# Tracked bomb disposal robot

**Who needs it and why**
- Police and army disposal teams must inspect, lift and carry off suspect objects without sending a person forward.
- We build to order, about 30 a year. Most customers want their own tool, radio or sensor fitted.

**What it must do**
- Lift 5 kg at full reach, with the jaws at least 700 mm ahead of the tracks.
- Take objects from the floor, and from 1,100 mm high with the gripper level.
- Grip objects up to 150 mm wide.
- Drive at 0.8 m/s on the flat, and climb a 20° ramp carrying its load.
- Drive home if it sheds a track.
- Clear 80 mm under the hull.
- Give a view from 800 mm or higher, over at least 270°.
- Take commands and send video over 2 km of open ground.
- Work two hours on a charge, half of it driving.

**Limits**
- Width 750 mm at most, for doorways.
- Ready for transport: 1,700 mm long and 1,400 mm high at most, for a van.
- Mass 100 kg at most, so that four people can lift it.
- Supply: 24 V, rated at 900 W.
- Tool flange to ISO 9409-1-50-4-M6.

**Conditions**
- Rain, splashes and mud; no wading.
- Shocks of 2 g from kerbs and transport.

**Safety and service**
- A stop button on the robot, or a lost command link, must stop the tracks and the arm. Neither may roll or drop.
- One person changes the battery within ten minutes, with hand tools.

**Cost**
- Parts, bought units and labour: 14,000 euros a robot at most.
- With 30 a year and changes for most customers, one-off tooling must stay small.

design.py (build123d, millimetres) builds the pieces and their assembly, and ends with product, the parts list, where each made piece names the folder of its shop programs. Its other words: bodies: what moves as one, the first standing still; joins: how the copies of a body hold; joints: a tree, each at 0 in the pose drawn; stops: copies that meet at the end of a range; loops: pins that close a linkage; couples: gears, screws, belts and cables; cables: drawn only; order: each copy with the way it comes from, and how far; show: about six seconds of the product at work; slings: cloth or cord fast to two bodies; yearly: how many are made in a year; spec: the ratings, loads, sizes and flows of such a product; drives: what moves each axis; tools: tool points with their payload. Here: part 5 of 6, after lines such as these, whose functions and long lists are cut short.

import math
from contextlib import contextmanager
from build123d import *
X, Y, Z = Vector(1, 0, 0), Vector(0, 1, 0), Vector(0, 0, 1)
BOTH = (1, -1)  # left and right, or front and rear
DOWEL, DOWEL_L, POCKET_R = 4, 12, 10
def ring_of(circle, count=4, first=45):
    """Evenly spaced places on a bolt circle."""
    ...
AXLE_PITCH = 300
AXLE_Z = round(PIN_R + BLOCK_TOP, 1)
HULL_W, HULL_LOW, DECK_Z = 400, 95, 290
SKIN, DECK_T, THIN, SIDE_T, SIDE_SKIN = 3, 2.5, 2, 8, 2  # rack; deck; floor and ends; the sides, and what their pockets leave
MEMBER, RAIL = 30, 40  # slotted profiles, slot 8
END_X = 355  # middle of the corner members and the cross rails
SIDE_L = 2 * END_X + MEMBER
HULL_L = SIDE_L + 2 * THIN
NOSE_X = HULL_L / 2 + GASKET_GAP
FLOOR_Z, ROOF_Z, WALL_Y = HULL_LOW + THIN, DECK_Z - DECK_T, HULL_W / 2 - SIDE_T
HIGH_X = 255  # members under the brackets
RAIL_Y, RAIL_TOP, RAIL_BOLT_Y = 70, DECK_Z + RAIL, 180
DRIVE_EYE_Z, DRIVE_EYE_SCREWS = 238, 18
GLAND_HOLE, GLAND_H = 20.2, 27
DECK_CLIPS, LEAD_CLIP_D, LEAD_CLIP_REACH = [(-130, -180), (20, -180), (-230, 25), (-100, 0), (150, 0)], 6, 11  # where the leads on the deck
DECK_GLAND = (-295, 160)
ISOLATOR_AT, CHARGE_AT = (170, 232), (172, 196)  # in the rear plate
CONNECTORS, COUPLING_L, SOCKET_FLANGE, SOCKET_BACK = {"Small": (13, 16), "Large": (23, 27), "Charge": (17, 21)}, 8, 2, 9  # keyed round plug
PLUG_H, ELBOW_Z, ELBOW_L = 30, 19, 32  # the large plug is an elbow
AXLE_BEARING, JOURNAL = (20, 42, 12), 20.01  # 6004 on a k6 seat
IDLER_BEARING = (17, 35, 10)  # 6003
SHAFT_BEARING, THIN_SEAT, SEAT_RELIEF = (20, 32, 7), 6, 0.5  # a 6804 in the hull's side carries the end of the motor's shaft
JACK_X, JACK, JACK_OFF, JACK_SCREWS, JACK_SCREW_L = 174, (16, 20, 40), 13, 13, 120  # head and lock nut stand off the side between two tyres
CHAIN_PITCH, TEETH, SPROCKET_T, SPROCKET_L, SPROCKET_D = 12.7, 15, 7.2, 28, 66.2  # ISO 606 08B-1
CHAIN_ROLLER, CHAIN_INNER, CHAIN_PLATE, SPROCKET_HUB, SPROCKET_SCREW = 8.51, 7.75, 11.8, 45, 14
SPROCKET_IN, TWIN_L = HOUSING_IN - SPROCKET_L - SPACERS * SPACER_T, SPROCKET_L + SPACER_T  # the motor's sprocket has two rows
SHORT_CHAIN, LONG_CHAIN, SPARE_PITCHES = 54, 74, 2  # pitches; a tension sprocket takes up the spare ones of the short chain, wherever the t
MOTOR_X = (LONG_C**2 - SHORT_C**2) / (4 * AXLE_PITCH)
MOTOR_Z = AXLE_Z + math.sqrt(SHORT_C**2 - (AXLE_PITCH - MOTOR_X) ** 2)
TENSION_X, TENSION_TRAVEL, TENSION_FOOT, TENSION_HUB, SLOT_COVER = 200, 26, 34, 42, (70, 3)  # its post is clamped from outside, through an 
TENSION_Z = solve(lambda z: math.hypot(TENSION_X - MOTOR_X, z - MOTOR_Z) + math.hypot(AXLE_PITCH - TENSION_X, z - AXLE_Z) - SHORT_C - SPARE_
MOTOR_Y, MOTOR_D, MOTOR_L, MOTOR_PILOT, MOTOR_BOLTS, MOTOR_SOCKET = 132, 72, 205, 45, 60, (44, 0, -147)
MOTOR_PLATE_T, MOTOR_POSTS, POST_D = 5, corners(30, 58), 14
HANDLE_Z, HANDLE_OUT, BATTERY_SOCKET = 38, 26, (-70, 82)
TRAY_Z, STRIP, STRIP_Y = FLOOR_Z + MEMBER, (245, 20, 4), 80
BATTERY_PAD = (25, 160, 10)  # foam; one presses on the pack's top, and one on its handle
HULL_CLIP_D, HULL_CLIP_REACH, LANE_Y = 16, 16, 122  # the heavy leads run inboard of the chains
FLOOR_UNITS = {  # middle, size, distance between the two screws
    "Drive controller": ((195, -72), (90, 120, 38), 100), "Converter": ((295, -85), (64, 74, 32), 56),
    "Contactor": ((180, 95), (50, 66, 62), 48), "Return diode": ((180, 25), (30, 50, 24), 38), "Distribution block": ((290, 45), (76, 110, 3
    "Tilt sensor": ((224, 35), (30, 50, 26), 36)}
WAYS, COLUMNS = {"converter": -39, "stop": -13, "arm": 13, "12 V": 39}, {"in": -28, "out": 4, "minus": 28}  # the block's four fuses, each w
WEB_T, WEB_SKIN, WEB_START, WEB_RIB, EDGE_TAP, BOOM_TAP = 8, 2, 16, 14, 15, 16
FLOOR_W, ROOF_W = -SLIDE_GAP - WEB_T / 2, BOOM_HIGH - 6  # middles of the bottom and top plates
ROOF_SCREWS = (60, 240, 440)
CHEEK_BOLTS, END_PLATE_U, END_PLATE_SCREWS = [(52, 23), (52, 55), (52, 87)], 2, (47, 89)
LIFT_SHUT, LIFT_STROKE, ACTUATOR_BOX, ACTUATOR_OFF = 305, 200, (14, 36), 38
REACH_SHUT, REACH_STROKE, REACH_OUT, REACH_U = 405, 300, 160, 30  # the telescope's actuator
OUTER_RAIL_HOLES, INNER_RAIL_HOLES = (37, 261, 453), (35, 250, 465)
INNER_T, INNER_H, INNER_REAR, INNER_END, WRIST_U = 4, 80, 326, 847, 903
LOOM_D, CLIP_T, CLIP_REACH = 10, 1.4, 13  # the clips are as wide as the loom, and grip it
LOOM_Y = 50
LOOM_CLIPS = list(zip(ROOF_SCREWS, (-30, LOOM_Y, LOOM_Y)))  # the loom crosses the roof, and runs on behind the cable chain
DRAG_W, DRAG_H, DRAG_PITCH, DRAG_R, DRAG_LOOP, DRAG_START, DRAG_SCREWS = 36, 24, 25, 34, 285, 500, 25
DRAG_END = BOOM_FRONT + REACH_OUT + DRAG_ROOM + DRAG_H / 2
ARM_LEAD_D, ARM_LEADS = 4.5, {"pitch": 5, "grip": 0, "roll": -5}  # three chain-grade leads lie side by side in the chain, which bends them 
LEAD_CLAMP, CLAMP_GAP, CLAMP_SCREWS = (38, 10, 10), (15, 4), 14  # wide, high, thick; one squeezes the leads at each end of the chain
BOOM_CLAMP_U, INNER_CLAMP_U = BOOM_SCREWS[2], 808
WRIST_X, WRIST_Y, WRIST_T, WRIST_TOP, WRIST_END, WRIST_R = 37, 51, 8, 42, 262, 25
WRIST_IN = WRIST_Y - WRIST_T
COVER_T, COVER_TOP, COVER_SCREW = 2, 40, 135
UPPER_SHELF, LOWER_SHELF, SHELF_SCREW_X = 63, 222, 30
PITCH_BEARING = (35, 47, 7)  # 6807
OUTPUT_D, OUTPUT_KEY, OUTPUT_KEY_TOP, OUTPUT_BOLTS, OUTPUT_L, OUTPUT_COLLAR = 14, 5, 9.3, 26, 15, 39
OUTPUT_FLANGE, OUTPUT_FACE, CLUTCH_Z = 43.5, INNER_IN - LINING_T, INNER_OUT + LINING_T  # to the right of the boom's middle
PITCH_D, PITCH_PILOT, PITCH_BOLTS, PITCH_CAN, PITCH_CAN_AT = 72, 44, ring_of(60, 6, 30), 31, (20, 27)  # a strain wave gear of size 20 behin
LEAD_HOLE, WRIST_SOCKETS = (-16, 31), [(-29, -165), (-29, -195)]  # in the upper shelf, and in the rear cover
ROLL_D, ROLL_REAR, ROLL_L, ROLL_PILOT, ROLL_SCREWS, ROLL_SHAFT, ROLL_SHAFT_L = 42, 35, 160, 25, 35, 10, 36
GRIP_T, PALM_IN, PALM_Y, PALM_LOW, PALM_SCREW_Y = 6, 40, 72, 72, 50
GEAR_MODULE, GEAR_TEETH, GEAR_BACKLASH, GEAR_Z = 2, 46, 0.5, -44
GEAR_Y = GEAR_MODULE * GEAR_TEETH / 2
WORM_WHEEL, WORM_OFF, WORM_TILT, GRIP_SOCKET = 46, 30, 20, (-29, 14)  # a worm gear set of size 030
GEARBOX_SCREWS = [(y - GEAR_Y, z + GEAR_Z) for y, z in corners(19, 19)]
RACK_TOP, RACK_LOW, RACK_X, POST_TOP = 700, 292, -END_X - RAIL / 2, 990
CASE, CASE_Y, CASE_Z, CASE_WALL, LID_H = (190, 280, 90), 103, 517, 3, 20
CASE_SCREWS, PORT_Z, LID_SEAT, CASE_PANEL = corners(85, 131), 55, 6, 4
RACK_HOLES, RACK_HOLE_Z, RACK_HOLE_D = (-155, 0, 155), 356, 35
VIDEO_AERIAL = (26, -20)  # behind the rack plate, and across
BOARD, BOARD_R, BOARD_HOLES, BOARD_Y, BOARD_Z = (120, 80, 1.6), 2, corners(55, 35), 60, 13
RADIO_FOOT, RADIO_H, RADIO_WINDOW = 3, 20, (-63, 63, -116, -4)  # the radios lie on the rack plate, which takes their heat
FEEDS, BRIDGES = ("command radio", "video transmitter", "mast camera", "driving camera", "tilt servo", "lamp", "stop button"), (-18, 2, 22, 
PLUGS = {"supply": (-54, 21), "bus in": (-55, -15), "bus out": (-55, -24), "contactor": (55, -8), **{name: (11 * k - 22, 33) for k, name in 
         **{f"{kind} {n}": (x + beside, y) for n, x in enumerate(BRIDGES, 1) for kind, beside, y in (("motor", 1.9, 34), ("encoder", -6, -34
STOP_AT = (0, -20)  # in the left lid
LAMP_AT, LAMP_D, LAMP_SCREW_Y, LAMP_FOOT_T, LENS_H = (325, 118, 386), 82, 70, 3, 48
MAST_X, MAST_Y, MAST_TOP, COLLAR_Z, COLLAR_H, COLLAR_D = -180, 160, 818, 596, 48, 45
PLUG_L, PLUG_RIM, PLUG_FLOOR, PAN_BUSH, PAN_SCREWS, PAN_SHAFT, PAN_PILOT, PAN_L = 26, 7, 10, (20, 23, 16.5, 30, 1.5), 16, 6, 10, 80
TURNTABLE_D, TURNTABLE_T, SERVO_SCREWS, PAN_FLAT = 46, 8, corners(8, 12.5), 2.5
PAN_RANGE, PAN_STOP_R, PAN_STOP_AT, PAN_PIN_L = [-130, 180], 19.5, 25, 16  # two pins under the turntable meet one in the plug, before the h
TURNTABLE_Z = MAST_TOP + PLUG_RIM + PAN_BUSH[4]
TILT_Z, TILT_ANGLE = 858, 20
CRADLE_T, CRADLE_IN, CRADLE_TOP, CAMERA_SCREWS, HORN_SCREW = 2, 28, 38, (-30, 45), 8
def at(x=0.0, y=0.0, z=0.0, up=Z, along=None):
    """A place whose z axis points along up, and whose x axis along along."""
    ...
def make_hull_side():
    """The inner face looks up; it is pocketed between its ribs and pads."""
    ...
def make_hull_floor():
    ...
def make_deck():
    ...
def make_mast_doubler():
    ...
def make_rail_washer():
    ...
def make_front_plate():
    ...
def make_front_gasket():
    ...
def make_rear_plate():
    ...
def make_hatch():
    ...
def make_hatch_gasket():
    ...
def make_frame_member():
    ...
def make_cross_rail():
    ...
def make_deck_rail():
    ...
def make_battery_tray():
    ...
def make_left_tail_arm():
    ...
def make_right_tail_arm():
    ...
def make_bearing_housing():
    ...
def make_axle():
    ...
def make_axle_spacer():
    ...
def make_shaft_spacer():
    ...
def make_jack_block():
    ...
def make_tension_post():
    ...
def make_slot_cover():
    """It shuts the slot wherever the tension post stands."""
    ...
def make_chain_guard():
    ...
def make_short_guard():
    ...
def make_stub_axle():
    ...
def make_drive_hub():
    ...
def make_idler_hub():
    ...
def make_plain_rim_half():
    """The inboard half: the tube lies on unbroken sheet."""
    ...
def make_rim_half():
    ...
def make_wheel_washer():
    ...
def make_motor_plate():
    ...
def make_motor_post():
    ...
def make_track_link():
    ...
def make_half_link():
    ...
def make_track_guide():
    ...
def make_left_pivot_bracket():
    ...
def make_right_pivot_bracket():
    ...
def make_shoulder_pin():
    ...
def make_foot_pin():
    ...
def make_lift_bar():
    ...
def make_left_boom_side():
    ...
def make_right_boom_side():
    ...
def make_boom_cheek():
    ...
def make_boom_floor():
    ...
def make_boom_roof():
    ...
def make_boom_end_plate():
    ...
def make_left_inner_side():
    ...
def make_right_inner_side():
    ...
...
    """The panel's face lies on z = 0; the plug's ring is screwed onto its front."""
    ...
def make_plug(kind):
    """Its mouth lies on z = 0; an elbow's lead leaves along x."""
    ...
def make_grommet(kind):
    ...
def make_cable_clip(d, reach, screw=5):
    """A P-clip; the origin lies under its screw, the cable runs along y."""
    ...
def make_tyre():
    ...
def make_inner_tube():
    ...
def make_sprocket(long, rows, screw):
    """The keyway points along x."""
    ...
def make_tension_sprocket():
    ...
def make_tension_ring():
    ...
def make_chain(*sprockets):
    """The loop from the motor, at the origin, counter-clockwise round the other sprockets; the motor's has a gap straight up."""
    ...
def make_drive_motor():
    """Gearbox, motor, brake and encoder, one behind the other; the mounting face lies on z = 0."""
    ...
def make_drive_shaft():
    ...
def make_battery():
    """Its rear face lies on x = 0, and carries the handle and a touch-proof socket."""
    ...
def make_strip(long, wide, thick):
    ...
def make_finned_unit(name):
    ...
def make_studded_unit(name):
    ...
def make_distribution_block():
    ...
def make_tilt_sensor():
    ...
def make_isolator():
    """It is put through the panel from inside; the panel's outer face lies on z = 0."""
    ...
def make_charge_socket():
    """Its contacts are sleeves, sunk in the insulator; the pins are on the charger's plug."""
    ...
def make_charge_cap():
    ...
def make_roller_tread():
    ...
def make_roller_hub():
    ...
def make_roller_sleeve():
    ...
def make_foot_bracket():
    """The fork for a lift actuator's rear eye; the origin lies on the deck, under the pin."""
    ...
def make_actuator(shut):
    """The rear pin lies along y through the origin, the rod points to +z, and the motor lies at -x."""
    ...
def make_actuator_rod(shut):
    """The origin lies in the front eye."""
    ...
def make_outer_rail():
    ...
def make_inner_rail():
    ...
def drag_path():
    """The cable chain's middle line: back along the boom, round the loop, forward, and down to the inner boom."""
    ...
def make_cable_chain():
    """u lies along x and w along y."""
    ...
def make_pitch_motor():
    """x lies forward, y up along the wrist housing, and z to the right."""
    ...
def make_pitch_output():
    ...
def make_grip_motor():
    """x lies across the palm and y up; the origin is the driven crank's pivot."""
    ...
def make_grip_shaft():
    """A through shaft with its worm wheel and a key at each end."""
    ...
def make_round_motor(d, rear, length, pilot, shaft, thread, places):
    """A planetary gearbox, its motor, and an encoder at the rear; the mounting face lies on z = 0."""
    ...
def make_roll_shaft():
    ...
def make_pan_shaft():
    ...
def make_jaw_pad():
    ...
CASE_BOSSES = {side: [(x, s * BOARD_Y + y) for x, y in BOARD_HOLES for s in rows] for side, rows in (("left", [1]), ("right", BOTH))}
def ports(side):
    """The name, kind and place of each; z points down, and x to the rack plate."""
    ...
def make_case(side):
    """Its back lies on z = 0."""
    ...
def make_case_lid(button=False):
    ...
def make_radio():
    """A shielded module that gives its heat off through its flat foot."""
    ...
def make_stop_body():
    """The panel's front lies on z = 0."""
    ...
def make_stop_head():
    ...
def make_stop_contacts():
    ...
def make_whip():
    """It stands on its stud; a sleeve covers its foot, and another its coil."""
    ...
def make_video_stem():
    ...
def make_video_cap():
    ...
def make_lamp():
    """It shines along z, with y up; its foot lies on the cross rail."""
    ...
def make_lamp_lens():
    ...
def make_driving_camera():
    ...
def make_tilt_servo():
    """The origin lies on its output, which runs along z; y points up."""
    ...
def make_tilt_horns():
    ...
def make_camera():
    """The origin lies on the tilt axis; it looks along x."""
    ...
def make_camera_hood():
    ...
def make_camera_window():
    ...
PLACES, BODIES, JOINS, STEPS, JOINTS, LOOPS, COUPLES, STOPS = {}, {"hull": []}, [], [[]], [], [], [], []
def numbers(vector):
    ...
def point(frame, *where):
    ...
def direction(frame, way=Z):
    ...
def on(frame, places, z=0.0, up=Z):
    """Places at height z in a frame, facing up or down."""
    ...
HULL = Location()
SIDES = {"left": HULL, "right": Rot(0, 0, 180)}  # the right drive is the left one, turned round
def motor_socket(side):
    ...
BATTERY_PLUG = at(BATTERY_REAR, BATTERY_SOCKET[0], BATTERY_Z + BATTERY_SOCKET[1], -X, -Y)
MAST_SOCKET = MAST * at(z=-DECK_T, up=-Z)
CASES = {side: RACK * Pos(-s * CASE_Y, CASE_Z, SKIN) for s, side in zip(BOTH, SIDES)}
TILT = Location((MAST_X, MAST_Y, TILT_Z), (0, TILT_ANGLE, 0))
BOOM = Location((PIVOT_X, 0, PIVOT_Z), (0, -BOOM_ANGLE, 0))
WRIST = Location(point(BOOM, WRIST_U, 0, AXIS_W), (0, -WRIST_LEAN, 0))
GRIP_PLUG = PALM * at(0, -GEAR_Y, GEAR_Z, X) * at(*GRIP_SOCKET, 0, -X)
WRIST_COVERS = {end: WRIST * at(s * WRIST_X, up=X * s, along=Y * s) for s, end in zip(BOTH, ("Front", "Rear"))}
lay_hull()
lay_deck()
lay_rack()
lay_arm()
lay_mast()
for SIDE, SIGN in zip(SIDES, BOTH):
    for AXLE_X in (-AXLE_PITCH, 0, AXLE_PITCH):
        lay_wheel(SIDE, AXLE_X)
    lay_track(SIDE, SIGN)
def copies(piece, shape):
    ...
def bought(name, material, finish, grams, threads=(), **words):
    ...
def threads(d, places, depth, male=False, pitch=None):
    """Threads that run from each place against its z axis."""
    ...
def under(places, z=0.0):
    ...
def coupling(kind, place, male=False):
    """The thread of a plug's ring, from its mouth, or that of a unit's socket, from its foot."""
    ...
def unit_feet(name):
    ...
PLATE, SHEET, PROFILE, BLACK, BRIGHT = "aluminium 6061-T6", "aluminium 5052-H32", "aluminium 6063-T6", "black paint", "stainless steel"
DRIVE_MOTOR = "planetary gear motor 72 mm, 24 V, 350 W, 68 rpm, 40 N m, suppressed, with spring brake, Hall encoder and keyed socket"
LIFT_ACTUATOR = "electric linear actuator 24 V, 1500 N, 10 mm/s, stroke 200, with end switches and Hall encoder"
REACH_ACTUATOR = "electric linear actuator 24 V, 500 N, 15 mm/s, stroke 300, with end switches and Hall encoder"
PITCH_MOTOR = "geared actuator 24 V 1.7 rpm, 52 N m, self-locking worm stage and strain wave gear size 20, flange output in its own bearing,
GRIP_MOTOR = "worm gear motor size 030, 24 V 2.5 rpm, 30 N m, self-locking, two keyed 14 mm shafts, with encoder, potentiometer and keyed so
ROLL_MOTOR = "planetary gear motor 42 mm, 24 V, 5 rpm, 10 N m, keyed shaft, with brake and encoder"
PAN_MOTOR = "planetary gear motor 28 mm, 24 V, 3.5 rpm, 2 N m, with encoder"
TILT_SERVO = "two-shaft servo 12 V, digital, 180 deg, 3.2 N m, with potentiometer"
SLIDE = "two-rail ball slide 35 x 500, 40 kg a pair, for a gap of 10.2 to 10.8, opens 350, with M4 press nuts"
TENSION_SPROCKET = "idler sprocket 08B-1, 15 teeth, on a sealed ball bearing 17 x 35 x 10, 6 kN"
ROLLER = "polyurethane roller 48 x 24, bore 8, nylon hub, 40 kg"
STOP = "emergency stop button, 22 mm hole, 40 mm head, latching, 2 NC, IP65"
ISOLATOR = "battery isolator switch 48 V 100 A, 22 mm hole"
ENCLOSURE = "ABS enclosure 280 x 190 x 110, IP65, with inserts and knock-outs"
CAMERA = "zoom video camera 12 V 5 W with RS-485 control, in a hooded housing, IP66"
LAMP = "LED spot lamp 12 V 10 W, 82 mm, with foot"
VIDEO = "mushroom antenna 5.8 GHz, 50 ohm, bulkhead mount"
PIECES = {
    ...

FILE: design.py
    "Tension sprocket ring": bought(TENSION_SPROCKET, "steel", "steel", 17),
    "Short chain": bought(f"roller chain 08B-1, simplex, {SHORT_CHAIN} pitches", "steel", "blackened steel", round(8.8 * SHORT_CHAIN)),
    "Long chain": bought(f"roller chain 08B-1, simplex, {LONG_CHAIN} pitches", "steel", "blackened steel", round(8.8 * LONG_CHAIN)),
    "Drive motor": bought(DRIVE_MOTOR, "steel and aluminium", BLACK, 3150, threads(5, ring_of(MOTOR_BOLTS), 14) + coupling("Large", at(*MOTOR_SOCKET, X), True)),
    "Drive motor shaft": bought(DRIVE_MOTOR, "steel", "steel", 260),
    "Battery": bought("LiFePO4 battery pack 24 V 30 Ah, 80 A, with protection board and thermistor, 60 A and 7.5 A fuses, handle and touch-proof socket", "plastic", "blue plastic", 6280,
                      coupling("Large", at(0, *BATTERY_SOCKET, -X), True)),
    "Drive controller": bought("dual motor controller 24 V, 2 x 30 A, with encoder inputs, an enable input, separately fed brake outputs and covered terminals", "aluminium", BLACK, 380, unit_feet("Drive controller")),
    "Converter": bought("DC-DC converter 24 V to 12 V, 10 A, potted", "aluminium", "aluminium", 250, unit_feet("Converter")),
    "Contactor": bought("sealed DC contactor 24 V coil 3 W, 100 A, with terminal boots", "plastic", "black plastic", 260, unit_feet("Contactor")),
    "Return diode": bought("diode module 100 V 60 A, potted, insulated base, with terminal boots", "plastic", "black plastic", 45, unit_feet("Return diode")),
    "Distribution block": bought("distribution block 100 A with a minus bar, shrouded terminals and four separately fed blade fuses: 7.5, 2, 15 and 7.5 A", "plastic", "grey plastic", 150, unit_feet("Distribution block")),
    "Tilt sensor": bought("two-axis tilt sensor 12 V, RS-485, potted, with lead", "aluminium", "aluminium", 60, unit_feet("Tilt sensor")),
    "Isolator": bought(ISOLATOR, "plastic", "red plastic", 110, threads(22, [(0, 0, 12)], 12, True, 1.5)),
    "Isolator nut": bought(ISOLATOR, "plastic", "black plastic", 4, threads(22, [(0, 0, 6)], 6, pitch=1.5)),
    "Charge cap": bought("sealing screw cap with tether for a 17 mm panel socket, IP68", "pa6", "black plastic", 4, coupling("Charge", at(up=-Z))),
    "Roller sleeve": bought(ROLLER, "steel", "zinc steel", 18),
    "Roller hub": bought(ROLLER, "pa6", "white plastic", 16),
    "Roller tread": bought(ROLLER, "polyurethane", "#d42a1a plastic", 30),
    "Foot bracket": bought("mounting bracket for linear actuator, pin 10, fork 21", "aluminium", "aluminium", 50),
    "Lift actuator": bought(LIFT_ACTUATOR, "aluminium and zinc", "aluminium", 820),
    "Lift rod": bought(LIFT_ACTUATOR, "aluminium", "aluminium", 300),
    "Telescope actuator": bought(REACH_ACTUATOR, "aluminium and zinc", "aluminium", 880),
    "Telescope rod": bought(REACH_ACTUATOR, "aluminium", "aluminium", 300),
    "Slide outer rail": bought(SLIDE, "zinc steel", "zinc steel", 214, threads(4, under([(-x, 0) for x in OUTER_RAIL_HOLES]), 4.4)),
    "Slide inner rail": bought(SLIDE, "zinc steel", "zinc steel", 161, threads(4, under([(-x, 0) for x in INNER_RAIL_HOLES]), 4.4)),
    "Cable chain": bought("nylon cable chain 18 x 30 inside, bend radius 34, 925 long, with end brackets", "pa6", "#33332f plastic", 330),
    "Pitch motor": bought(PITCH_MOTOR, "aluminium and steel", "aluminium", 1150, threads(5, [(x, y, WRIST_IN) for x, y in PITCH_BOLTS], 11)),
    "Pitch motor output": bought(PITCH_MOTOR, "steel", "steel", 260, threads(5, [(x, y, OUTPUT_FACE) for x, y in ring_of(OUTPUT_BOLTS)], EDGE_TAP)),
    "Grip motor": bought(GRIP_MOTOR, "aluminium and steel", "aluminium", 950, threads(4, [at(y + GEAR_Y, z - GEAR_Z, s * PALM_IN, Z * s) for y, z in GEARBOX_SCREWS for s in BOTH], 13)
                         + coupling("Small", at(*GRIP_SOCKET, 0, -X), True)),
    "Grip motor shaft": bought(GRIP_MOTOR, "steel", "steel", 310),
    "Roll motor": bought(ROLL_MOTOR, "steel", "steel", 720, threads(4, ring_of(ROLL_SCREWS, first=0), 11)),
    "Roll motor shaft": bought(ROLL_MOTOR, "steel", "steel", 40),
    "Pan motor": bought(PAN_MOTOR, "steel", "steel", 190, threads(2.5, ring_of(PAN_SCREWS, 2, 0), 11)),
    "Pan motor shaft": bought(PAN_MOTOR, "steel", "steel", 15),
    "Tilt servo": bought(TILT_SERVO, "aluminium", BLACK, 75, threads(3, [at(x, TURNTABLE_Z + TURNTABLE_T - TILT_Z, y, -Y) for x, y in SERVO_SCREWS], 7)),
    "Tilt servo horns": bought(TILT_SERVO, "aluminium", BLACK, 18, [t for d, x, deep in ((5, 0, 11), (3, HORN_SCREW + 1, 5)) for t in threads(d, [at(x, 0, s * CRADLE_IN, Z * s) for s in BOTH], deep)]),
    "Jaw pad": bought("rubber buffer 15 x 10 M4, one tapped hole", "rubber", "black rubber", 4, threads(4, under([(0, 0)]), 5.5)),
    **{f"{side.capitalize()} case": bought(ENCLOSURE, "ABS", "#2a2a2a plastic", grams, threads(5, under(CASE_SCREWS), 12) + threads(4, [(x, y, CASE[2]) for x, y in CASE_SCREWS], 14)
                                          + threads(3, [(x, y, BOARD_Z) for x, y in CASE_BOSSES[side]], 8)) for side, grams in zip(SIDES, (475, 520))},
    "Case lid": bought(ENCLOSURE, "ABS", "#2a2a2a plastic", 240),
    "Button lid": bought(ENCLOSURE, "ABS", "#2a2a2a plastic", 240),
    "Command radio": bought("radio modem 433 MHz 1 W, 12 V, serial, 2 km, cooled through its foot", "aluminium", "aluminium", 70),
    "Video transmitter": bought("video transmitter 5.8 GHz 2 W, 12 V, cooled through its foot", "aluminium", "aluminium", 70),
    "Stop button body": bought(STOP, "pa6", "yellow plastic", 14, threads(22, [(0, 0, -0.5)], 12.5, True, 1.5)),
    "Stop button head": bought(STOP, "pa6", "red plastic", 14),
    "Stop button nut": bought(STOP, "pa6", "grey plastic", 4, threads(22, [(0, 0, 6)], 6, pitch=1.5)),
    "Stop button contacts": bought(STOP, "pa6", "grey plastic", 28),
    "Whip antenna": bought("whip antenna 433 MHz, 50 ohm, M8 stud", "steel", BLACK, 45, threads(8, [(0, 0, 0)], 14, True)),
    "Video antenna stem": bought(VIDEO, "brass", "red plastic", 9, threads(6, [(0, 0, 0)], 10, True)),
    "Video antenna cap": bought(VIDEO, "ABS", "#d9d4d8 plastic", 7),
    "Lamp": bought(LAMP, "aluminium", BLACK, 260),
    "Lamp lens": bought(LAMP, "PC", "white plastic", 40),
    "Driving camera": bought("miniature video camera 12 V 1 W, 28 x 28, wide angle", "aluminium", "dark grey paint", 25, threads(3, under([(s * DRIVE_EYE_SCREWS / 2, 0) for s in BOTH]), 7)),
    "Camera": bought(CAMERA, "aluminium", "#eeeee6 paint", 700, threads(6, under([(x, 0) for x in CAMERA_SCREWS], CRADLE_TOP), 11)),
    "Camera hood": bought(CAMERA, "aluminium", "#f4f4f0 paint", 130),
    "Camera window": bought(CAMERA, "glass", "#30362c plastic", 30),
}

# ================================================================ cables
# Rails
#   CHARGE 29 V, 5 A: charging socket, through the battery plug and a 7.5 A fuse in the pack, so that it charges with the isolator off. The socket has sunk female contacts and a sealing cap.
#   PACK   24 V, 60 A: battery, through the 60 A fuse inside it, its plug and the isolator. It feeds the contactor's contact, through 7.5 A the converter, and through 2 A the stop circuit.
#   POWER  24 V, 60 A: PACK behind the contactor. It feeds the drive controller, and through 15 A the bridges of both motor boards.
#          A diode lies across the contactor from POWER to PACK, so that what the motors give back goes into the pack even when the contact is open.
#   12 V   10 A: converter, through 7.5 A. It feeds the main board, the command radio, the tilt sensor and, down the bus lead, the motor boards' logic; it stays on when the drives are cut.
#          Each other load has its own resettable fuse on the main board: video transmitter 1.1 A, mast camera 0.75 A, driving camera 0.3 A, tilt servo and lamp 1.5 A.
#   5 V    0.5 A: a converter on each board, for its controller, its RS-485 driver, the encoders and the potentiometers.
# Stop: 12 V runs through the stop button's NC contact to the watchdog relay's coil, and PACK through its second NC contact and that relay to the stop line (1 A).
#   The stop line alone feeds the contactor's coil, the drive controller's enable input and both brakes, so the springs close the brakes whatever the software does.
# Loads, each with its driver or input, and its cable
#   drive motors (18 A, 30 A peak), their brakes (0.4 A) and Hall encoders: drive controller; one drive lead each. The controller's RS-485 line and the stop line lie in the hull loom.
#   lift actuators (2.5 A each): upper motor board, bridges 1 and 2; telescope actuator (1.5 A): bridge 3; one actuator lead each, which also carries its Hall encoder.
#   pan motor (0.3 A, 0.45 A peak): upper motor board, bridge 4; hull loom and mast lead, with its encoder.
#   pitch motor (2.1 A, 3.3 A peak), roll motor (1 A, 1.5 A peak), grip motor (1.5 A, 2 A peak), roll brake (0.3 A): lower motor board, bridges 1 to 4; arm loom and wrist leads, with their sensors.
#   The bridges limit at 3.5, 1.54, 2.06 and 0.46 A; on the upper board a jumper raises the second to 3.4 A.
#   tilt servo (1 A) and mast camera, with RS-485 for its zoom: main board; camera lead. Lamp (0.9 A) and driving camera: main board; deck leads. A switch on that board picks the camera that is sent.
#   stop button: main board; button lead. Radios: main board; their coaxial leads go to the antennas.
#   tilt sensor: 12 V and the drive controller's RS-485 line, from the end of the hull loom.
# Position: pitch, grip and tilt have potentiometers on their outputs. The linear actuators find their zero on their end switches, and roll and pan on their stop pins, by the bridge's current.
#   After the pitch clutch has slipped, the wrist finds its zero again on the inner boom's bulkhead, in the same way.
def cable(d, *stations, finish="black rubber"):
    """A station is a body, a frame, a point in it and, where it matters, the direction there."""
    places = [point(frame, *where) for _, frame, where, *_ in stations]
    chords = [(b - a).normalized() for a, b in zip(places, places[1:])]
    ways = [direction(station[1], station[3]) if len(station) > 3 else a + b for station, a, b in zip(stations, chords[:1] + chords, chords + chords[-1:])]
    return {"d": d, "finish": finish, "through": [[station[0], numbers(place), numbers(way.normalized())] for station, place, way in zip(stations, places, ways)]}


def fixed(x, y, z, *way):
    return ("hull", HULL, (x, y, z), *way)


def on_boom(u, y, w, *way, body="boom"):
    return (body, BOOM, (u, y, w), *way)


def on_wrist(x, y, z, *way):
    return ("wrist", WRIST, (x, y, z), *way)


def terminal(name, x, y):
    """The top of a terminal of a unit on the floor."""
    middle, (_, _, high), _ = FLOOR_UNITS[name]
    return middle[0] + x, middle[1] + y, FLOOR_Z + high


def stud(name, s):
    return terminal(name, 0, s * FLOOR_UNITS[name][1][1] / 5)


def screw_terminal(name, y):
    return terminal(name, FLOOR_UNITS[name][1][0] / 2 - 10, y)


def fuse(way, column):
    return terminal("Distribution block", COLUMNS[column], WAYS[way])

def jumper(d, a, b, finish="black rubber"):
    """A short wire that arches from one terminal to another."""
    top = max(a[2], b[2]) + min(math.dist(a[:2], b[:2]) / 2, 45)
    return cable(d, fixed(*a, Z), fixed((a[0] + b[0]) / 2, (a[1] + b[1]) / 2, top), fixed(*b, -Z), finish=finish)


def lane(s, aside):
    """Through the three clips along one side of the hull, from the rear."""
    middle = CLIP_T + HULL_CLIP_D / 2
    low, high = ROOF_Z - MEMBER - middle, MOTOR_Z + MOTOR_POSTS[0][1] + HULL_CLIP_REACH
    return [fixed(x, s * (y + aside), z, X) for x, y, z in ((-HIGH_X, LANE_Y, low), (s * MOTOR_X, MOTOR_Y - middle, high), (HIGH_X, LANE_Y, low))]


PORT_AT = {name: (kind, CASES[side] * place) for side in SIDES for name, kind, place in ports(side)}


def behind(port):
    """Inside a case, on the back of a socket or in the mouth of a gland."""
    return "hull", PORT_AT[port][1], (0, 0, -SOCKET_BACK), Z


def from_plug(kind, mouth, body="hull"):
    return (body, mouth, (ELBOW_L, 0, ELBOW_Z), X) if kind == "Large" else (body, mouth, (0, 0, PLUG_H), Z)


def from_port(port):
    kind, place = PORT_AT[port]
    return ("hull", place, (0, 0, GLAND_H), Z) if kind == "Gland" else from_plug(kind, place * Pos(0, 0, SOCKET_FLANGE))


MAIN, UPPER, LOWER = (CASES[side] * Pos(0, s * BOARD_Y, BOARD_Z + BOARD[2]) for side, s in (("left", 1), ("right", 1), ("right", -1)))


def on_board(board, plug, drop=30):
    """A lead leaves a plug upright, and a screw terminal over the board's edge; then it runs down the case."""
    x, y = PLUGS[plug]
    if plug == "supply":
        return ("hull", board, (x - 5, y, 4), -X), ("hull", board, (x - 20, y - 12, 16)), ("hull", board, (x - 8, y - 45, 32))
    if plug.startswith("motor"):
        return ("hull", board, (x, y + 5, 4), Y), ("hull", board, (x, y + 21, 20), Z), ("hull", board, (x, y + 5, 36), -Y)
    return ("hull", board, (x, y, 0), Z), ("hull", board, (x, y - drop, 32), *[-Y] * (drop >= 30))


def tails(d, port, board, *plugs):
    """Wires from a board's plugs to a port of its case."""
    return [cable(d, *on_board(board, plug, 30 if PLUGS[plug][1] > 0 or board is not LOWER else 8), behind(port)) for plug in plugs]


def clipped(*which):
    return [fixed(*DECK_CLIPS[k], DECK_Z + CLIP_T + LEAD_CLIP_D / 2, X) for k in which]


def backward(stations):
    return [(*station[:3], -station[3]) if len(station) > 3 else station for station in stations[::-1]]


RED, SLEEVED, SPIRAL = "red plastic", "#2e2e2c plastic", "#e0361e plastic"
LOOM_W, BOOM_LEAD_W, INNER_LEAD_W = ROOF_W + WEB_T / 2 + CLIP_T + LOOM_D / 2, ROOF_W + (WEB_T + CLAMP_GAP[1]) / 2, INNER_H + CLAMP_GAP[1] / 2
DRAG_PINS, SLEEVE_END = drag_path(), on_boom(ROOF_SCREWS[2] + 30, LOOM_Y, LOOM_W, X)


def on_inner(u, y, w, *way):
    return on_boom(u, y, w, *way, body="inner boom")


def past_clamp(name):
    return on_inner(INNER_CLAMP_U - 17, ARM_LEADS[name], INNER_H + 3, -X)


def chain_lead(name):
    """From the loom's sleeve round a flat turn, under the first clamp, through the chain, and under the second."""
    y, turn, w, half = ARM_LEADS[name], BOOM_CLAMP_U + 12, BOOM_LEAD_W + 0.4, LEAD_CLAMP[2] / 2
    return cable(ARM_LEAD_D, SLEEVE_END, on_boom(turn, LOOM_Y - y, w, X), on_boom(turn + LOOM_Y / 2 - y, LOOM_Y / 2, w, -Y), on_boom(turn, y, w, -X), on_boom(BOOM_CLAMP_U - half, y, BOOM_LEAD_W, -X),
                 on_boom(DRAG_START, y, DRAG_PINS[0].Y, -X), *[on_boom(pin.X, y, pin.Y) for pin in DRAG_PINS[6:19]], *[on_inner(pin.X, y, pin.Y) for pin in DRAG_PINS[-7:-2]],
                 on_inner(DRAG_END, y, INNER_LEAD_W + 24, -Z), *[on_inner(u, y, INNER_LEAD_W, -X) for u in (DRAG_END - 24, INNER_CLAMP_U - half)], past_clamp(name))


def spare_loop(name, across):
    """Slack that lies on the inner boom: the lead turns forward again, so far from the middle."""
    start, y = past_clamp(name), ARM_LEADS[name]
    return start, on_inner(start[2][0] - abs(across - y) / 2, (y + across) / 2, INNER_H + 4, Y * math.copysign(1, across)), on_inner(start[2][0], across, INNER_H + 6, X)


PACK, POWER = (stud("Contactor", s) for s in (-1, 1))
SWITCH_IN, SWITCH_OUT = ((-SIDE_L / 2 + 46, -ISOLATOR_AT[0], ISOLATOR_AT[1] + s * 11) for s in (-1, 1))
FROM_PACK, LOOM_END = from_plug("Large", BATTERY_PLUG), fixed(290, 100, 215, Vector(0.2, -0.5, -0.8))
PITCH_PLUG, ROLL_PLUG = on(WRIST_COVERS["Rear"], WRIST_SOCKETS, COVER_T + SOCKET_FLANGE)
WRIST_BACK, WRIST_SOCKET_Y = SOCKET_BACK - WRIST_X - COVER_T, -WRIST_SOCKETS[0][0]
RADIO_X, LIFT_RELIEF = RACK_X - SKIN - RADIO_H, (-ACTUATOR_OFF - 4, 24, ACTUATOR_BOX[1] - 6)
CABLES = [
    cable(7, FROM_PACK, fixed(-338, -125, 214, X), fixed(-312, -125, 218, X), fixed(-289, -147.5, 222, -Y), fixed(-312, -170, 221, -X), fixed(*SWITCH_IN, -X), finish=RED),
    cable(7, fixed(*SWITCH_OUT, X), *lane(-1, 3.6), fixed(292, -80, 232), fixed(262, 0, 226), fixed(205, 68, 212), fixed(*PACK, -Z), finish=RED),
    cable(7, FROM_PACK, fixed(-338, -128, 222), *lane(-1, -3.6), fixed(304, -84, 222), fixed(318, -18, 185), fixed(*fuse("converter", "minus"), -Z)),
    cable(4, FROM_PACK, fixed(-348, -128, 204), fixed(-338, -154, 197), fixed(SOCKET_BACK - HULL_L / 2, -CHARGE_AT[0], CHARGE_AT[1], -X)),  # charge lead
    jumper(7, POWER, screw_terminal("Drive controller", 28), RED),
    jumper(7, fuse("stop", "minus"), screw_terminal("Drive controller", 10)),
    jumper(4, POWER, stud("Return diode", -1), RED),
    jumper(4, stud("Return diode", 1), PACK, RED),
    jumper(3, PACK, fuse("converter", "in"), RED),
    jumper(2.5, PACK, fuse("stop", "in"), RED),
    jumper(3.5, POWER, fuse("arm", "in"), RED),
    jumper(3, fuse("converter", "out"), screw_terminal("Converter", 20), RED),
    jumper(3, fuse("arm", "minus"), screw_terminal("Converter", 0)),
    jumper(3, screw_terminal("Converter", -20), fuse("12 V", "in"), RED),
    cable(9, fixed(*screw_terminal("Drive controller", 46), Z), fixed(205, -22, 225), *backward([from_plug("Large", motor_socket("left"))])),  # drive leads
    cable(9, fixed(*screw_terminal("Drive controller", -12), Z), fixed(195, -70, 235), fixed(90, -48, 262), fixed(20, -10, 262), *backward([from_plug("Large", motor_socket("right"))])),
    cable(10, from_port("hull"), fixed(RACK_X + 10, RACK_HOLES[2], RACK_HOLE_Z, X), fixed(-330, 157, 354), fixed(*DECK_GLAND, DECK_Z + GLAND_H, -Z), fixed(*DECK_GLAND, ROOF_Z - 4, -Z), *lane(1, 0), LOOM_END, finish=SLEEVED),  # hull loom
    *[cable(3, LOOM_END, fixed(*end, -Z)) for end in (fuse("stop", "out"), fuse("arm", "out"), fuse("12 V", "out"), fuse("12 V", "minus"))],
    cable(3, LOOM_END, fixed(240, 98, 165), fixed(*terminal("Contactor", 23, 0)[:2], FLOOR_Z + 25, -X)),  # stop line, to the coil
    cable(4, LOOM_END, fixed(262, 20, 200), fixed(238, -90, 180), fixed(*screw_terminal("Drive controller", -42), -Z)),  # stop line and RS-485
    cable(4, LOOM_END, fixed(*terminal("Tilt sensor", 0, 0), -Z)),  # 12 V and RS-485
    cable(5, fixed(*DECK_GLAND, ROOF_Z - 4, -Z), fixed(-270, MAST_Y, 238, X), fixed(-205, MAST_Y, 234, X), *backward([from_plug("Small", MAST_SOCKET * Pos(0, 0, SOCKET_FLANGE))])),  # mast lead
    cable(5, fixed(MAST_X, MAST_Y, ROOF_Z + SOCKET_BACK, Z), fixed(MAST_X, MAST_Y, MAST_TOP - PLUG_L - PAN_L, Z)),
    *tails(3, "hull", MAIN, "supply", "contactor", "bus in"),
    cable(4, *backward([behind("hull")]), fixed(-445, 98, 412), behind("left link")),  # POWER and the pan motor's wires pass on
    cable(9, behind("left link"), from_port("left link"), fixed(-433, 0, 309), *backward([behind("right link"), from_port("right link")])),  # from case to case
    *tails(2.5, "left link", MAIN, "bus out"),
    *tails(3, "right link", UPPER, "supply", "bus in", "motor 4", "encoder 4"),
    *tails(3, "right link", LOWER, "supply"),
    cable(2.5, *on_board(UPPER, "bus out"), *backward(on_board(LOWER, "bus in", -30))),  # from board to board
    cable(4, *on_board(MAIN, "stop button"), fixed(-420, 90, CASE_Z + 5), fixed(-441, CASE_Y, CASE_Z + STOP_AT[1], -X)),  # button lead
    *[cable(3, *on_board(MAIN, radio), fixed(-420, 122, CASE_Z + z + 22), fixed(RADIO_X, 122, CASE_Z + z, X)) for radio, z in zip(FEEDS, (-25, -95))],
    *tails(2.5, "arm", LOWER, *[f"motor {n}" for n in (1, 2, 3, 4)], *[f"encoder {n}" for n in (1, 2, 3)]),
    *[lead for n, port in enumerate(("left lift", "right lift", "telescope"), 1) for lead in tails(2.5, port, UPPER, f"motor {n}", f"encoder {n}")],
    *tails(2.5, "camera", MAIN, "mast camera", "tilt servo"),
    *tails(2.5, "lamp", MAIN, "lamp", "driving camera"),
    cable(LOOM_D, from_port("arm"), fixed(RACK_X + 6, RACK_HOLES[0], RACK_HOLE_Z, X), fixed(-325, -148, 382), fixed(-285, -105, 410),
          on_boom(-46, -52, 80), on_boom(-12, -33, 128), *[on_boom(u, y, LOOM_W, X) for u, y in (LOOM_CLIPS[0], (185, LOOM_Y), *LOOM_CLIPS[1:])], SLEEVE_END, finish=SLEEVED),  # arm loom
    *[chain_lead(name) for name in ARM_LEADS],
    cable(6, *spare_loop("pitch", 47), on_inner(850, 52, 100), on_wrist(-16, 74, 5), on_wrist(-50, 72, -75), on_wrist(-96, 46, -135), *backward([from_plug("Small", PITCH_PLUG, "wrist")]), finish=SLEEVED),  # pitch lead
    cable(6, *spare_loop("roll", -46), on_inner(856, -52, 102), on_wrist(-12, -80, 5), on_wrist(20, -70, -52), on_wrist(46, -52, -76), on_wrist(48, 0, -96), on_wrist(45, 52, -116), on_wrist(10, 62, -132), on_wrist(-55, 62, -150), on_wrist(-92, 46, -178),
          *backward([from_plug("Small", ROLL_PLUG, "wrist")]), finish=SLEEVED),  # roll lead
    cable(4, on_wrist(*PITCH_CAN_AT, 16, Z), on_wrist(-4, 31, 36), on_wrist(-31, 31, 4, -Z), on_wrist(*LEAD_HOLE, -UPPER_SHELF + 8, -Z), on_wrist(*LEAD_HOLE, -UPPER_SHELF - 8, -Z), on_wrist(-16, 30, -148, -Z),
          on_wrist(WRIST_BACK, WRIST_SOCKET_Y, WRIST_SOCKETS[0][1], -X), finish=SLEEVED),  # from the pitch motor to its socket
    cable(4, on_wrist(-ROLL_REAR / 2, 0, -110, -X), on_wrist(-30, 8, -135), on_wrist(-22, 18, -158), on_wrist(-14, 26, -180), on_wrist(WRIST_BACK, WRIST_SOCKET_Y, WRIST_SOCKETS[1][1], -X)),  # from the roll motor to its socket
    cable(7, *spare_loop("grip", -52), on_inner(848, -61, 98), on_wrist(-26, -84, -10), on_wrist(-75, -105, -110), on_wrist(-128, -130, -222, -Z), finish=SLEEVED),  # grip lead
    cable(13, on_wrist(-128, -130, -222, -Z), on_wrist(-108, -146, -285), on_wrist(-48, -150, -305), *backward([from_plug("Small", GRIP_PLUG, "palm")]), finish=SPIRAL),  # its last length, in spiral wrap
    cable(5, from_port("right lift"), fixed(-412, -138, 328), fixed(RACK_X, -147, RACK_HOLE_Z - 6, X), fixed(-335, -160, 345), fixed(-260, -180, 295, X), *clipped(0, 1), fixed(45, -180, 295, X), fixed(150, -180, 330),
          ("right lift actuator", PLACES["Lift actuator"][1], LIFT_RELIEF, -Y)),
    cable(5, from_port("left lift"), fixed(-420, -60, 318), fixed(RACK_X, 4, RACK_HOLE_Z - 5, X), fixed(-325, 20, 338), fixed(-275, 25, 295, X), *clipped(2), fixed(-120, 25, 295, X), fixed(-60, 30, 325), fixed(-20, 70, 337, Y), fixed(70, 150, 312), fixed(170, 175, 338),
          ("left lift actuator", PLACES["Lift actuator"][0], (LIFT_RELIEF[0], -LIFT_RELIEF[1], LIFT_RELIEF[2]), Y)),
    cable(5, from_port("telescope"), fixed(-415, -42, 326), fixed(RACK_X, -4, RACK_HOLE_Z + 4, X), fixed(-310, 0, 365), on_boom(END_PLATE_U, 0, 76, X), on_boom(REACH_U + ACTUATOR_BOX[0], 0, 78, X)),
    cable(5, from_port("camera"), fixed(-412, 138, 328), fixed(RACK_X, 147, RACK_HOLE_Z - 6, X), fixed(-260, 185, 372), fixed(MAST_X - 12, MAST_Y + 26, 470, Z), fixed(MAST_X - 12, MAST_Y + 22, 760, Z),
          fixed(MAST_X - 40, MAST_Y + 50, 830), ("camera", TILT, (-58, 20, 5)), ("camera", TILT, (-58, 12, CRADLE_TOP), Z)),  # camera lead
    cable(3, fixed(MAST_X - 12, MAST_Y + 22, 760, Z), fixed(MAST_X - 42, MAST_Y + 12, 820), ("pan", Pos(MAST_X, MAST_Y, TILT_Z), (-14, 0, -10), X)),  # servo lead
    cable(4, from_port("lamp"), fixed(-420, 60, 320), fixed(RACK_X, -4, RACK_HOLE_Z - 6, X), fixed(-325, -5, 338), fixed(-270, 0, 294, X), *clipped(3, 4), fixed(200, 0, 294, X), fixed(250, 25, 318), fixed(260, 60, 334, Y), fixed(262, 95, 336), fixed(265, 116, 368), fixed(LAMP_AT[0] - 32, LAMP_AT[1], LAMP_AT[2], X)),
    cable(3, fixed(200, 0, 294, X), fixed(300, 0, 312), fixed(355, 0, 338, X), fixed(394, 4, 305), fixed(NOSE_X + 9, 0, DRIVE_EYE_Z + 14, -Z), finish=RED),
    cable(2.5, fixed(RADIO_X, 90, CASE_Z - 25, -X), fixed(-430, 78, 440), behind("aerials"), from_port("aerials"), fixed(-458, 55, 326), fixed(-456, 2, 375, Z), fixed(-440, 2, 660, Z), fixed(-425, 25, 730), fixed(-392, 48, 850), fixed(-383, 55, 975),
          fixed(-END_X - 8, RAIL_Y - 6, POST_TOP + 8, X)),  # to the whip
    cable(2.5, fixed(RADIO_X, 80, CASE_Z - 95, -X), behind("aerials"), from_port("aerials"), fixed(-454, 52, 330), fixed(-450, -2, 375, Z), fixed(-415, -2, 655, Z), fixed(RACK_X - SKIN - VIDEO_AERIAL[0], VIDEO_AERIAL[1], RACK_TOP - 10, Z)),  # to the video antenna
]


def driving(angle):
    """Both drives, and the idlers that the tracks carry round."""
    return {f"{side} {joint}": angle for side in SIDES for joint in ("drive", "middle wheel")}


if __name__ == "__main__":
    assembly = Compound(children=[
        *copies("Hull side", make_hull_side()),  # Hull side
        *copies("Bearing housing", make_bearing_housing()),  # Bearing housing
        *copies("Axle bearing inner ring", make_inner_ring(AXLE_BEARING)),  # Axle bearing inner ring
        *copies("Axle bearing outer ring", make_outer_ring(AXLE_BEARING)),  # Axle bearing outer ring
        *copies("Axle", make_axle()),  # Axle
        *copies("Shaft seal", make_shaft_seal()),  # Shaft seal
        *copies("Axle spacer", make_axle_spacer()),  # Axle spacer
        *copies("Jack block", make_jack_block()),  # Jack block
        *copies("Shaft spacer", make_shaft_spacer()),  # Shaft spacer
        *copies("Tension post", make_tension_post()),  # Tension post
        *copies("Tension sprocket", make_tension_sprocket()),  # Tension sprocket
        *copies("Tension sprocket ring", make_tension_ring()),  # Tension sprocket ring
        *copies("Slot cover", make_slot_cover()),  # Slot cover
        *copies("Sprocket", make_sprocket(SPROCKET_L, 1, SPROCKET_SCREW)),  # Sprocket
        *copies("Twin sprocket", make_sprocket(TWIN_L, 2, TWIN_L / 2)),  # Twin sprocket
        *copies("Shaft bearing inner ring", make_inner_ring(SHAFT_BEARING)),  # Shaft bearing inner ring
        *copies("Shaft bearing outer ring", make_outer_ring(SHAFT_BEARING)),  # Shaft bearing outer ring
        *copies("Stub axle", make_stub_axle()),  # Stub axle
        *copies("Drive motor", make_drive_motor()),  # Drive motor
        *copies("Drive motor shaft", make_drive_shaft()),  # Drive motor shaft
        *copies("Motor plate", make_motor_plate()),  # Motor plate
        *copies("Motor post", make_motor_post()),  # Motor post
        *copies("Short chain", make_chain((AXLE_PITCH, AXLE_Z), (TENSION_X, TENSION_Z))),  # Short chain
        *copies("Long chain", make_chain((-AXLE_PITCH, AXLE_Z))),  # Long chain
        *copies("Chain guard", make_chain_guard()),  # Chain guard
        *copies("Short guard", make_short_guard()),  # Short guard
        *copies("Frame member", make_frame_member()),  # Frame member
        *copies("Hull clip", make_cable_clip(HULL_CLIP_D, HULL_CLIP_REACH, 6)),  # Hull clip
        *copies("Hull floor", make_hull_floor()),  # Hull floor
        *copies("Drive controller", make_finned_unit("Drive controller")),  # Drive controller
        *copies("Converter", make_finned_unit("Converter")),  # Converter
        *copies("Contactor", make_studded_unit("Contactor")),  # Contactor
        *copies("Return diode", make_studded_unit("Return diode")),  # Return diode
        *copies("Distribution block", make_distribution_block()),  # Distribution block
        *copies("Tilt sensor", make_tilt_sensor()),  # Tilt sensor
        *copies("Battery", make_battery()),  # Battery
        *copies("Battery pad", make_strip(*BATTERY_PAD)),  # Battery pad
        *copies("Battery plug", make_plug("Large")),  # Battery plug
        *copies("Battery tray", make_battery_tray()),  # Battery tray
        *copies("Wear strip", make_strip(*STRIP)),  # Wear strip
        *copies("Hatch", make_hatch()),  # Hatch
        *copies("Hatch gasket", make_hatch_gasket()),  # Hatch gasket
        *copies("Front plate", make_front_plate()),  # Front plate
        *copies("Front gasket", make_front_gasket()),  # Front gasket
        *copies("Driving camera", make_driving_camera()),  # Driving camera
        *copies("Rear plate", make_rear_plate()),  # Rear plate
        *copies("Isolator", make_isolator()),  # Isolator
        *copies("Charge socket", make_charge_socket()),  # Charge socket
        *copies("Charge cap", make_charge_cap()),  # Charge cap
        *copies("Left tail arm", make_left_tail_arm()),  # Left tail arm
        *copies("Roller sleeve", make_roller_sleeve()),  # Roller sleeve
        *copies("Roller hub", make_roller_hub()),  # Roller hub
        *copies("Roller tread", make_roller_tread()),  # Roller tread
        *copies("Right tail arm", make_right_tail_arm()),  # Right tail arm
        *copies("Deck rail", make_deck_rail()),  # Deck rail
        *copies("Cross rail", make_cross_rail()),  # Cross rail
        *copies("Antenna post", make_antenna_post()),  # Antenna post
        *copies("Rack upright", make_rack_upright()),  # Rack upright
        *copies("Deck", make_deck()),  # Deck
        *copies("Foot bracket", make_foot_bracket()),  # Foot bracket
        *copies("Small socket", make_socket("Small")),  # Small socket
        *copies("Small socket nut", make_thin_nut(13, 17, 3)),  # Small socket nut
        *copies("Small plug", make_plug("Small")),  # Small plug
        *copies("Large socket", make_socket("Large")),  # Large socket
        *copies("Large socket nut", make_thin_nut(23, 28, 3)),  # Large socket nut
        *copies("Large plug", make_plug("Large")),  # Large plug
        *copies("Mast foot", make_mast_foot()),  # Mast foot
        *copies("Mast doubler", make_mast_doubler()),  # Mast doubler
        *copies("Lead clip", make_cable_clip(LEAD_CLIP_D, LEAD_CLIP_REACH)),  # Lead clip
        *copies("Cable gland", make_gland()),  # Cable gland
        *copies("Rail washer", make_rail_washer()),  # Rail washer
        *copies("Left pivot bracket", make_left_pivot_bracket()),  # Left pivot bracket
        *copies("Right pivot bracket", make_right_pivot_bracket()),  # Right pivot bracket
        *copies("Lamp", make_lamp()),  # Lamp
        *copies("Lamp lens", make_lamp_lens()),  # Lamp lens
        *copies("Corner bracket", make_corner_bracket()),  # Corner bracket
        *copies("Whip antenna", make_whip()),  # Whip antenna
        *copies("Rack plate", make_rack_plate()),  # Rack plate
        *copies("Rack grommet", make_grommet("Rack")),  # Rack grommet
        *copies("Antenna shelf", make_antenna_shelf()),  # Antenna shelf
        *copies("Video antenna stem", make_video_stem()),  # Video antenna stem
        *copies("Video antenna cap", make_video_cap()),  # Video antenna cap
        *copies("Left case", make_case("left")),  # Left case
        *copies("Right case", make_case("right")),  # Right case
        *copies("Main board", make_main_board()),  # Main board
        *copies("Command radio", make_radio()),  # Command radio
        *copies("Video transmitter", make_radio()),  # Video transmitter
        *copies("Button lid", make_case_lid(button=True)),  # Button lid
        *copies("Stop button body", make_stop_body()),  # Stop button body
        *copies("Stop button head", make_stop_head()),  # Stop button head
        *copies("Stop button contacts", make_stop_contacts()),  # Stop button contacts
        *copies("Motor board", make_motor_board()),  # Motor board
        *copies("Case lid", make_case_lid()),  # Case lid
        *copies("Inner floor", make_inner_floor()),  # Inner floor
        *copies("Slide outer rail", make_outer_rail()),  # Slide outer rail
        *copies("Slide inner rail", make_inner_rail()),  # Slide inner rail
        *copies("Inner bulkhead", make_inner_bulkhead()),  # Inner bulkhead
        *copies("Telescope actuator", make_actuator(REACH_SHUT)),  # Telescope actuator
        *copies("Telescope rod", make_actuator_rod(REACH_SHUT)),  # Telescope rod
        *copies("Rod pin", make_rod_pin()),  # Rod pin
        *copies("Rod sleeve", make_rod_sleeve()),  # Rod sleeve
        *copies("Inner roof", make_inner_roof()),  # Inner roof
        *copies("Lower shelf", make_lower_shelf()),  # Lower shelf
        *copies("Roll motor", make_round_motor(ROLL_D, ROLL_REAR, ROLL_L, (ROLL_PILOT, 2), ROLL_SHAFT, 4, ring_of(ROLL_SCREWS, first=0))),  # Roll motor
        *copies("Roll motor shaft", make_roll_shaft()),  # Roll motor shaft
        *copies("Roll housing", make_roll_housing()),  # Roll housing
        *copies("Wrist end plate", make_wrist_end_plate()),  # Wrist end plate
        *copies("Roll spindle", make_roll_spindle()),  # Roll spindle
        *copies("Palm roof", make_palm_roof()),  # Palm roof
        *copies("Grip motor", make_grip_motor()),  # Grip motor
        *copies("Grip motor shaft", make_grip_shaft()),  # Grip motor shaft
        *copies("Output hub", make_output_hub()),  # Output hub
        *copies("Front palm plate", make_front_palm_plate()),  # Front palm plate
        *copies("Inner link", make_inner_link()),  # Inner link
        *copies("Finger bush", make_bush("finger")),  # Finger bush
        *copies("Finger", make_finger()),  # Finger
        *copies("Following crank", make_following_crank()),  # Following crank
        *copies("Rear palm plate", make_rear_palm_plate()),  # Rear palm plate
        *copies("Jaw", make_jaw()),  # Jaw
        *copies("Jaw pad", make_jaw_pad()),  # Jaw pad
        *copies("Driven crank", make_driven_crank()),  # Driven crank
        *copies("Crank tie", make_crank_tie()),  # Crank tie
        *copies("Pitch motor", make_pitch_motor()),  # Pitch motor
        *copies("Pitch motor output", make_pitch_output()),  # Pitch motor output
        *copies("Pitch pivot", make_pitch_pivot()),  # Pitch pivot
        *copies("Upper shelf", make_upper_shelf()),  # Upper shelf
        *copies("Wrist grommet", make_grommet("Wrist")),  # Wrist grommet
        *copies("Left wrist side", make_left_wrist_side()),  # Left wrist side
        *copies("Right wrist side", make_right_wrist_side()),  # Right wrist side
        *copies("Pitch bearing inner ring", make_inner_ring(PITCH_BEARING)),  # Pitch bearing inner ring
        *copies("Pitch bearing outer ring", make_outer_ring(PITCH_BEARING)),  # Pitch bearing outer ring
        *copies("Front wrist cover", make_front_wrist_cover()),  # Front wrist cover
        *copies("Rear wrist cover", make_rear_wrist_cover()),  # Rear wrist cover
        *copies("Left inner side", make_left_inner_side()),  # Left inner side
        *copies("Right inner side", make_right_inner_side()),  # Right inner side
        *copies("Clutch lining", make_clutch_lining()),  # Clutch lining
        *copies("Clutch hub", make_clutch_hub()),  # Clutch hub
        *copies("Clutch disc", make_clutch_disc()),  # Clutch disc
        *copies("Disc spring", make_disc_spring()),  # Disc spring
        *copies("Tail pad", make_tail_pad()),  # Tail pad
        *copies("Mouth pad", make_mouth_pad()),  # Mouth pad
        *copies("Boom floor", make_boom_floor()),  # Boom floor
        *copies("Rear pin", make_rear_pin()),  # Rear pin
        *copies("Rear sleeve", make_rear_sleeve()),  # Rear sleeve
        *copies("Left boom side", make_left_boom_side()),  # Left boom side
        *copies("Boom cheek", make_boom_cheek()),  # Boom cheek
        *copies("Shoulder bush", make_bush("shoulder")),  # Shoulder bush
        *copies("Right boom side", make_right_boom_side()),  # Right boom side
        *copies("Boom end plate", make_boom_end_plate()),  # Boom end plate
        *copies("Boom roof", make_boom_roof()),  # Boom roof
        *copies("Lift bar", make_lift_bar()),  # Lift bar
        *copies("Cable chain", make_cable_chain()),  # Cable chain
        *copies("Cable clip", make_cable_clip(LOOM_D, CLIP_REACH)),  # Cable clip
        *copies("Lead clamp", make_lead_clamp()),  # Lead clamp
        *copies("Shoulder pin", make_shoulder_pin()),  # Shoulder pin
        *copies("Lift actuator", make_actuator(LIFT_SHUT)),  # Lift actuator
        *copies("Lift rod", make_actuator_rod(LIFT_SHUT)),  # Lift rod
        *copies("Foot pin", make_foot_pin()),  # Foot pin
        *copies("Lower mast", make_lower_mast()),  # Lower mast
        *copies("Mast collar", make_mast_collar()),  # Mast collar
        *copies("Upper mast", make_upper_mast()),  # Upper mast
        *copies("Mast plug", make_mast_plug()),  # Mast plug
        *copies("Pan motor", make_round_motor(28, 26, PAN_L, (PAN_PILOT, 2), PAN_SHAFT, 2.5, ring_of(PAN_SCREWS, 2, 0))),  # Pan motor
        *copies("Pan motor shaft", make_pan_shaft()),  # Pan motor shaft
        *copies("Pan bush", make_bush("pan")),  # Pan bush
        *copies("Turntable", make_turntable()),  # Turntable
        *copies("Tilt servo", make_tilt_servo()),  # Tilt servo
        *copies("Tilt servo horns", make_tilt_horns()),  # Tilt servo horns
        *copies("Camera", make_camera()),  # Camera
        *copies("Camera hood", make_camera_hood()),  # Camera hood
        *copies("Camera window", make_camera_window()),  # Camera window
        *copies("Camera cradle", make_camera_cradle()),  # Camera cradle
        *copies("Drive hub", make_drive_hub()),  # Drive hub
        *copies("Rim half", make_rim_half()),  # Rim half
        *copies("Plain rim half", make_plain_rim_half()),  # Plain rim half
        *copies("Tyre", make_tyre()),  # Tyre
        *copies("Inner tube", make_inner_tube()),  # Inner tube
        *copies("Wheel washer", make_wheel_washer()),  # Wheel washer
        *copies("Idler hub", make_idler_hub()),  # Idler hub
        *copies("Idler bearing inner ring", make_inner_ring(IDLER_BEARING)),  # Idler bearing inner ring
        *copies("Idler bearing outer ring", make_outer_ring(IDLER_BEARING)),  # Idler bearing outer ring

        *copies("Track link", make_track_link()),  # Track link
        *copies("Half link", make_half_link()),  # Half link
        *copies("Track guide", make_track_guide()),  # Track guide
        *copies("Button screw M3x6, thread lock", make_button_screw(3, 6)),  # Button screw M3x6, thread lock
        *copies("Button screw M3x8", make_button_screw(3, 8)),  # Button screw M3x8
        *copies("Button screw M3x8, thread lock", make_button_screw(3, 8)),  # Button screw M3x8, thread lock
        *copies("Button screw M4x8, thread lock", make_button_screw(4, 8)),  # Button screw M4x8, thread lock
        *copies("Button screw M4x10, thread lock", make_button_screw(4, 10)),  # Button screw M4x10, thread lock
        *copies("Button screw M4x12, thread lock", make_button_screw(4, 12)),  # Button screw M4x12, thread lock
        *copies("Button screw M4x16", make_button_screw(4, 16)),  # Button screw M4x16
        *copies("Button screw M4x16, thread lock", make_button_screw(4, 16)),  # Button screw M4x16, thread lock
        *copies("Button screw M5x10, thread lock", make_button_screw(5, 10)),  # Button screw M5x10, thread lock
        *copies("Button screw M5x12", make_button_screw(5, 12)),  # Button screw M5x12
        *copies("Button screw M5x12, thread lock", make_button_screw(5, 12)),  # Button screw M5x12, thread lock
        *copies("Button screw M5x16", make_button_screw(5, 16)),  # Button screw M5x16
        *copies("Button screw M5x16, thread lock", make_button_screw(5, 16)),  # Button screw M5x16, thread lock
        *copies("Button screw M5x20", make_button_screw(5, 20)),  # Button screw M5x20
        *copies("Button screw M5x20, thread lock", make_button_screw(5, 20)),  # Button screw M5x20, thread lock
        *copies("Button screw M5x25, thread lock", make_button_screw(5, 25)),  # Button screw M5x25, thread lock
        *copies("Button screw M6x8, thread lock", make_button_screw(6, 8)),  # Button screw M6x8, thread lock
        *copies("Button screw M6x10, thread lock", make_button_screw(6, 10)),  # Button screw M6x10, thread lock
        *copies("Button screw M6x12, thread lock", make_button_screw(6, 12)),  # Button screw M6x12, thread lock
        *copies("Button screw M6x16", make_button_screw(6, 16)),  # Button screw M6x16
        *copies("Button screw M6x16, thread lock", make_button_screw(6, 16)),  # Button screw M6x16, thread lock
        *copies("Button screw M6x20, thread lock", make_button_screw(6, 20)),  # Button screw M6x20, thread lock
        *copies("Button screw M6x30, thread lock", make_button_screw(6, 30)),  # Button screw M6x30, thread lock
        *copies("Button screw M8x20, thread lock", make_button_screw(8, 20)),  # Button screw M8x20, thread lock
        *copies("Button screw M8x25, thread lock", make_button_screw(8, 25)),  # Button screw M8x25, thread lock
        *copies("Button screw M8x75", make_button_screw(8, 75)),  # Button screw M8x75
        *copies("Cap screw M2.5x16, thread lock", make_cap_screw(2.5, 16)),  # Cap screw M2.5x16, thread lock
        *copies("Cap screw M4x50, thread lock", make_cap_screw(4, 50)),  # Cap screw M4x50, thread lock
        *copies("Cap screw M5x110", make_cap_screw(5, 110)),  # Cap screw M5x110
        *copies("Cap screw M6x55, thread lock", make_cap_screw(6, 55)),  # Cap screw M6x55, thread lock
        *copies("Cap screw M8x20, thread lock", make_cap_screw(8, 20)),  # Cap screw M8x20, thread lock
        *copies("Countersunk screw M3x12, thread lock", make_countersunk_screw(3, 12)),  # Countersunk screw M3x12, thread lock
        *copies("Countersunk screw M4x8, thread lock", make_countersunk_screw(4, 8)),  # Countersunk screw M4x8, thread lock
        *copies("Countersunk screw M4x16, thread lock", make_countersunk_screw(4, 16)),  # Countersunk screw M4x16, thread lock
        *copies("Countersunk screw M4x25, thread lock", make_countersunk_screw(4, 25)),  # Countersunk screw M4x25, thread lock
        *copies("Countersunk screw M5x16, thread lock", make_countersunk_screw(5, 16)),  # Countersunk screw M5x16, thread lock
        *copies("Hexagon screw M6x20, thread lock", make_hexagon_screw(6, 20)),  # Hexagon screw M6x20, thread lock
        *copies("Hexagon screw M8x120", make_hexagon_screw(8, JACK_SCREW_L)),  # Hexagon screw M8x120
        *copies("Hexagon screw M10x30", make_hexagon_screw(10, 30)),  # Hexagon screw M10x30
        *copies("Set screw M4x4, thread lock", make_set_screw(4, 4)),  # Set screw M4x4, thread lock
        *copies("Set screw M4x16, thread lock", make_set_screw(4, 16)),  # Set screw M4x16, thread lock
        *copies("Set screw M6x12, thread lock", make_set_screw(6, 12)),  # Set screw M6x12, thread lock
        *copies("Charge socket nut", make_thin_nut(17, 22, 3)),  # Charge socket nut
        *copies("Circlip 10", make_circlip(10)),  # Circlip 10
        *copies("Circlip 12", make_circlip(12)),  # Circlip 12
        *copies("Circlip 16", make_circlip(16)),  # Circlip 16
        *copies("Circlip 17", make_circlip(17)),  # Circlip 17
        *copies("Circlip 20", make_circlip(20)),  # Circlip 20
        *copies("Dowel 4x12", make_dowel(DOWEL, DOWEL_L)),  # Dowel 4x12
        *copies("Dowel 4x16", make_dowel(DOWEL, PAN_PIN_L)),  # Dowel 4x16
        *copies("Dowel 6x12", make_dowel(6, 12)),  # Dowel 6x12
        *copies("Gland nut", make_thin_nut(20, 26, 5)),  # Gland nut
        *copies("Guide screw", make_tapping_screw()),  # Guide screw
        *copies("Hammer nut 30", make_hammer_nut(30)),  # Hammer nut 30
        *copies("Hammer nut 40", make_hammer_nut(40)),  # Hammer nut 40
        *copies("Heavy washer M6", make_washer(*STOP_WASHER)),  # Heavy washer M6
        *copies("Heavy washer M8", make_washer(*HEAVY_WASHER)),  # Heavy washer M8
        *copies("Isolator nut", make_thin_nut(22, 27, 6)),  # Isolator nut
        *copies("Key 6x25", make_key(25)),  # Key 6x25
        *copies("Key 6x32", make_key(32)),  # Key 6x32
        *copies("Lock nut M5", make_lock_nut(5)),  # Lock nut M5
        *copies("Lock nut M6", make_lock_nut(6)),  # Lock nut M6
        *copies("Lock nut M8", make_lock_nut(8)),  # Lock nut M8
        *copies("Lock washer M10", make_washer(*LOCK_WASHER)),  # Lock washer M10
        *copies("Rim screw, thread lock", make_rim_screw()),  # Rim screw, thread lock
        *copies("Shoulder screw, thread lock", make_shoulder_screw()),  # Shoulder screw, thread lock
        *copies("Spring pin", make_spring_pin()),  # Spring pin
        *copies("Standoff M4", make_standoff()),  # Standoff M4
        *copies("Stop button nut", make_thin_nut(22, 27, 6)),  # Stop button nut
        *copies("Thin nut M6", make_thin_nut(6, 10, 3.2)),  # Thin nut M6
        *copies("Thin nut M8", make_thin_nut(8, 13, 4)),  # Thin nut M8
        *copies("Washer M6", make_washer(*WASHER_6)),  # Washer M6
    ])
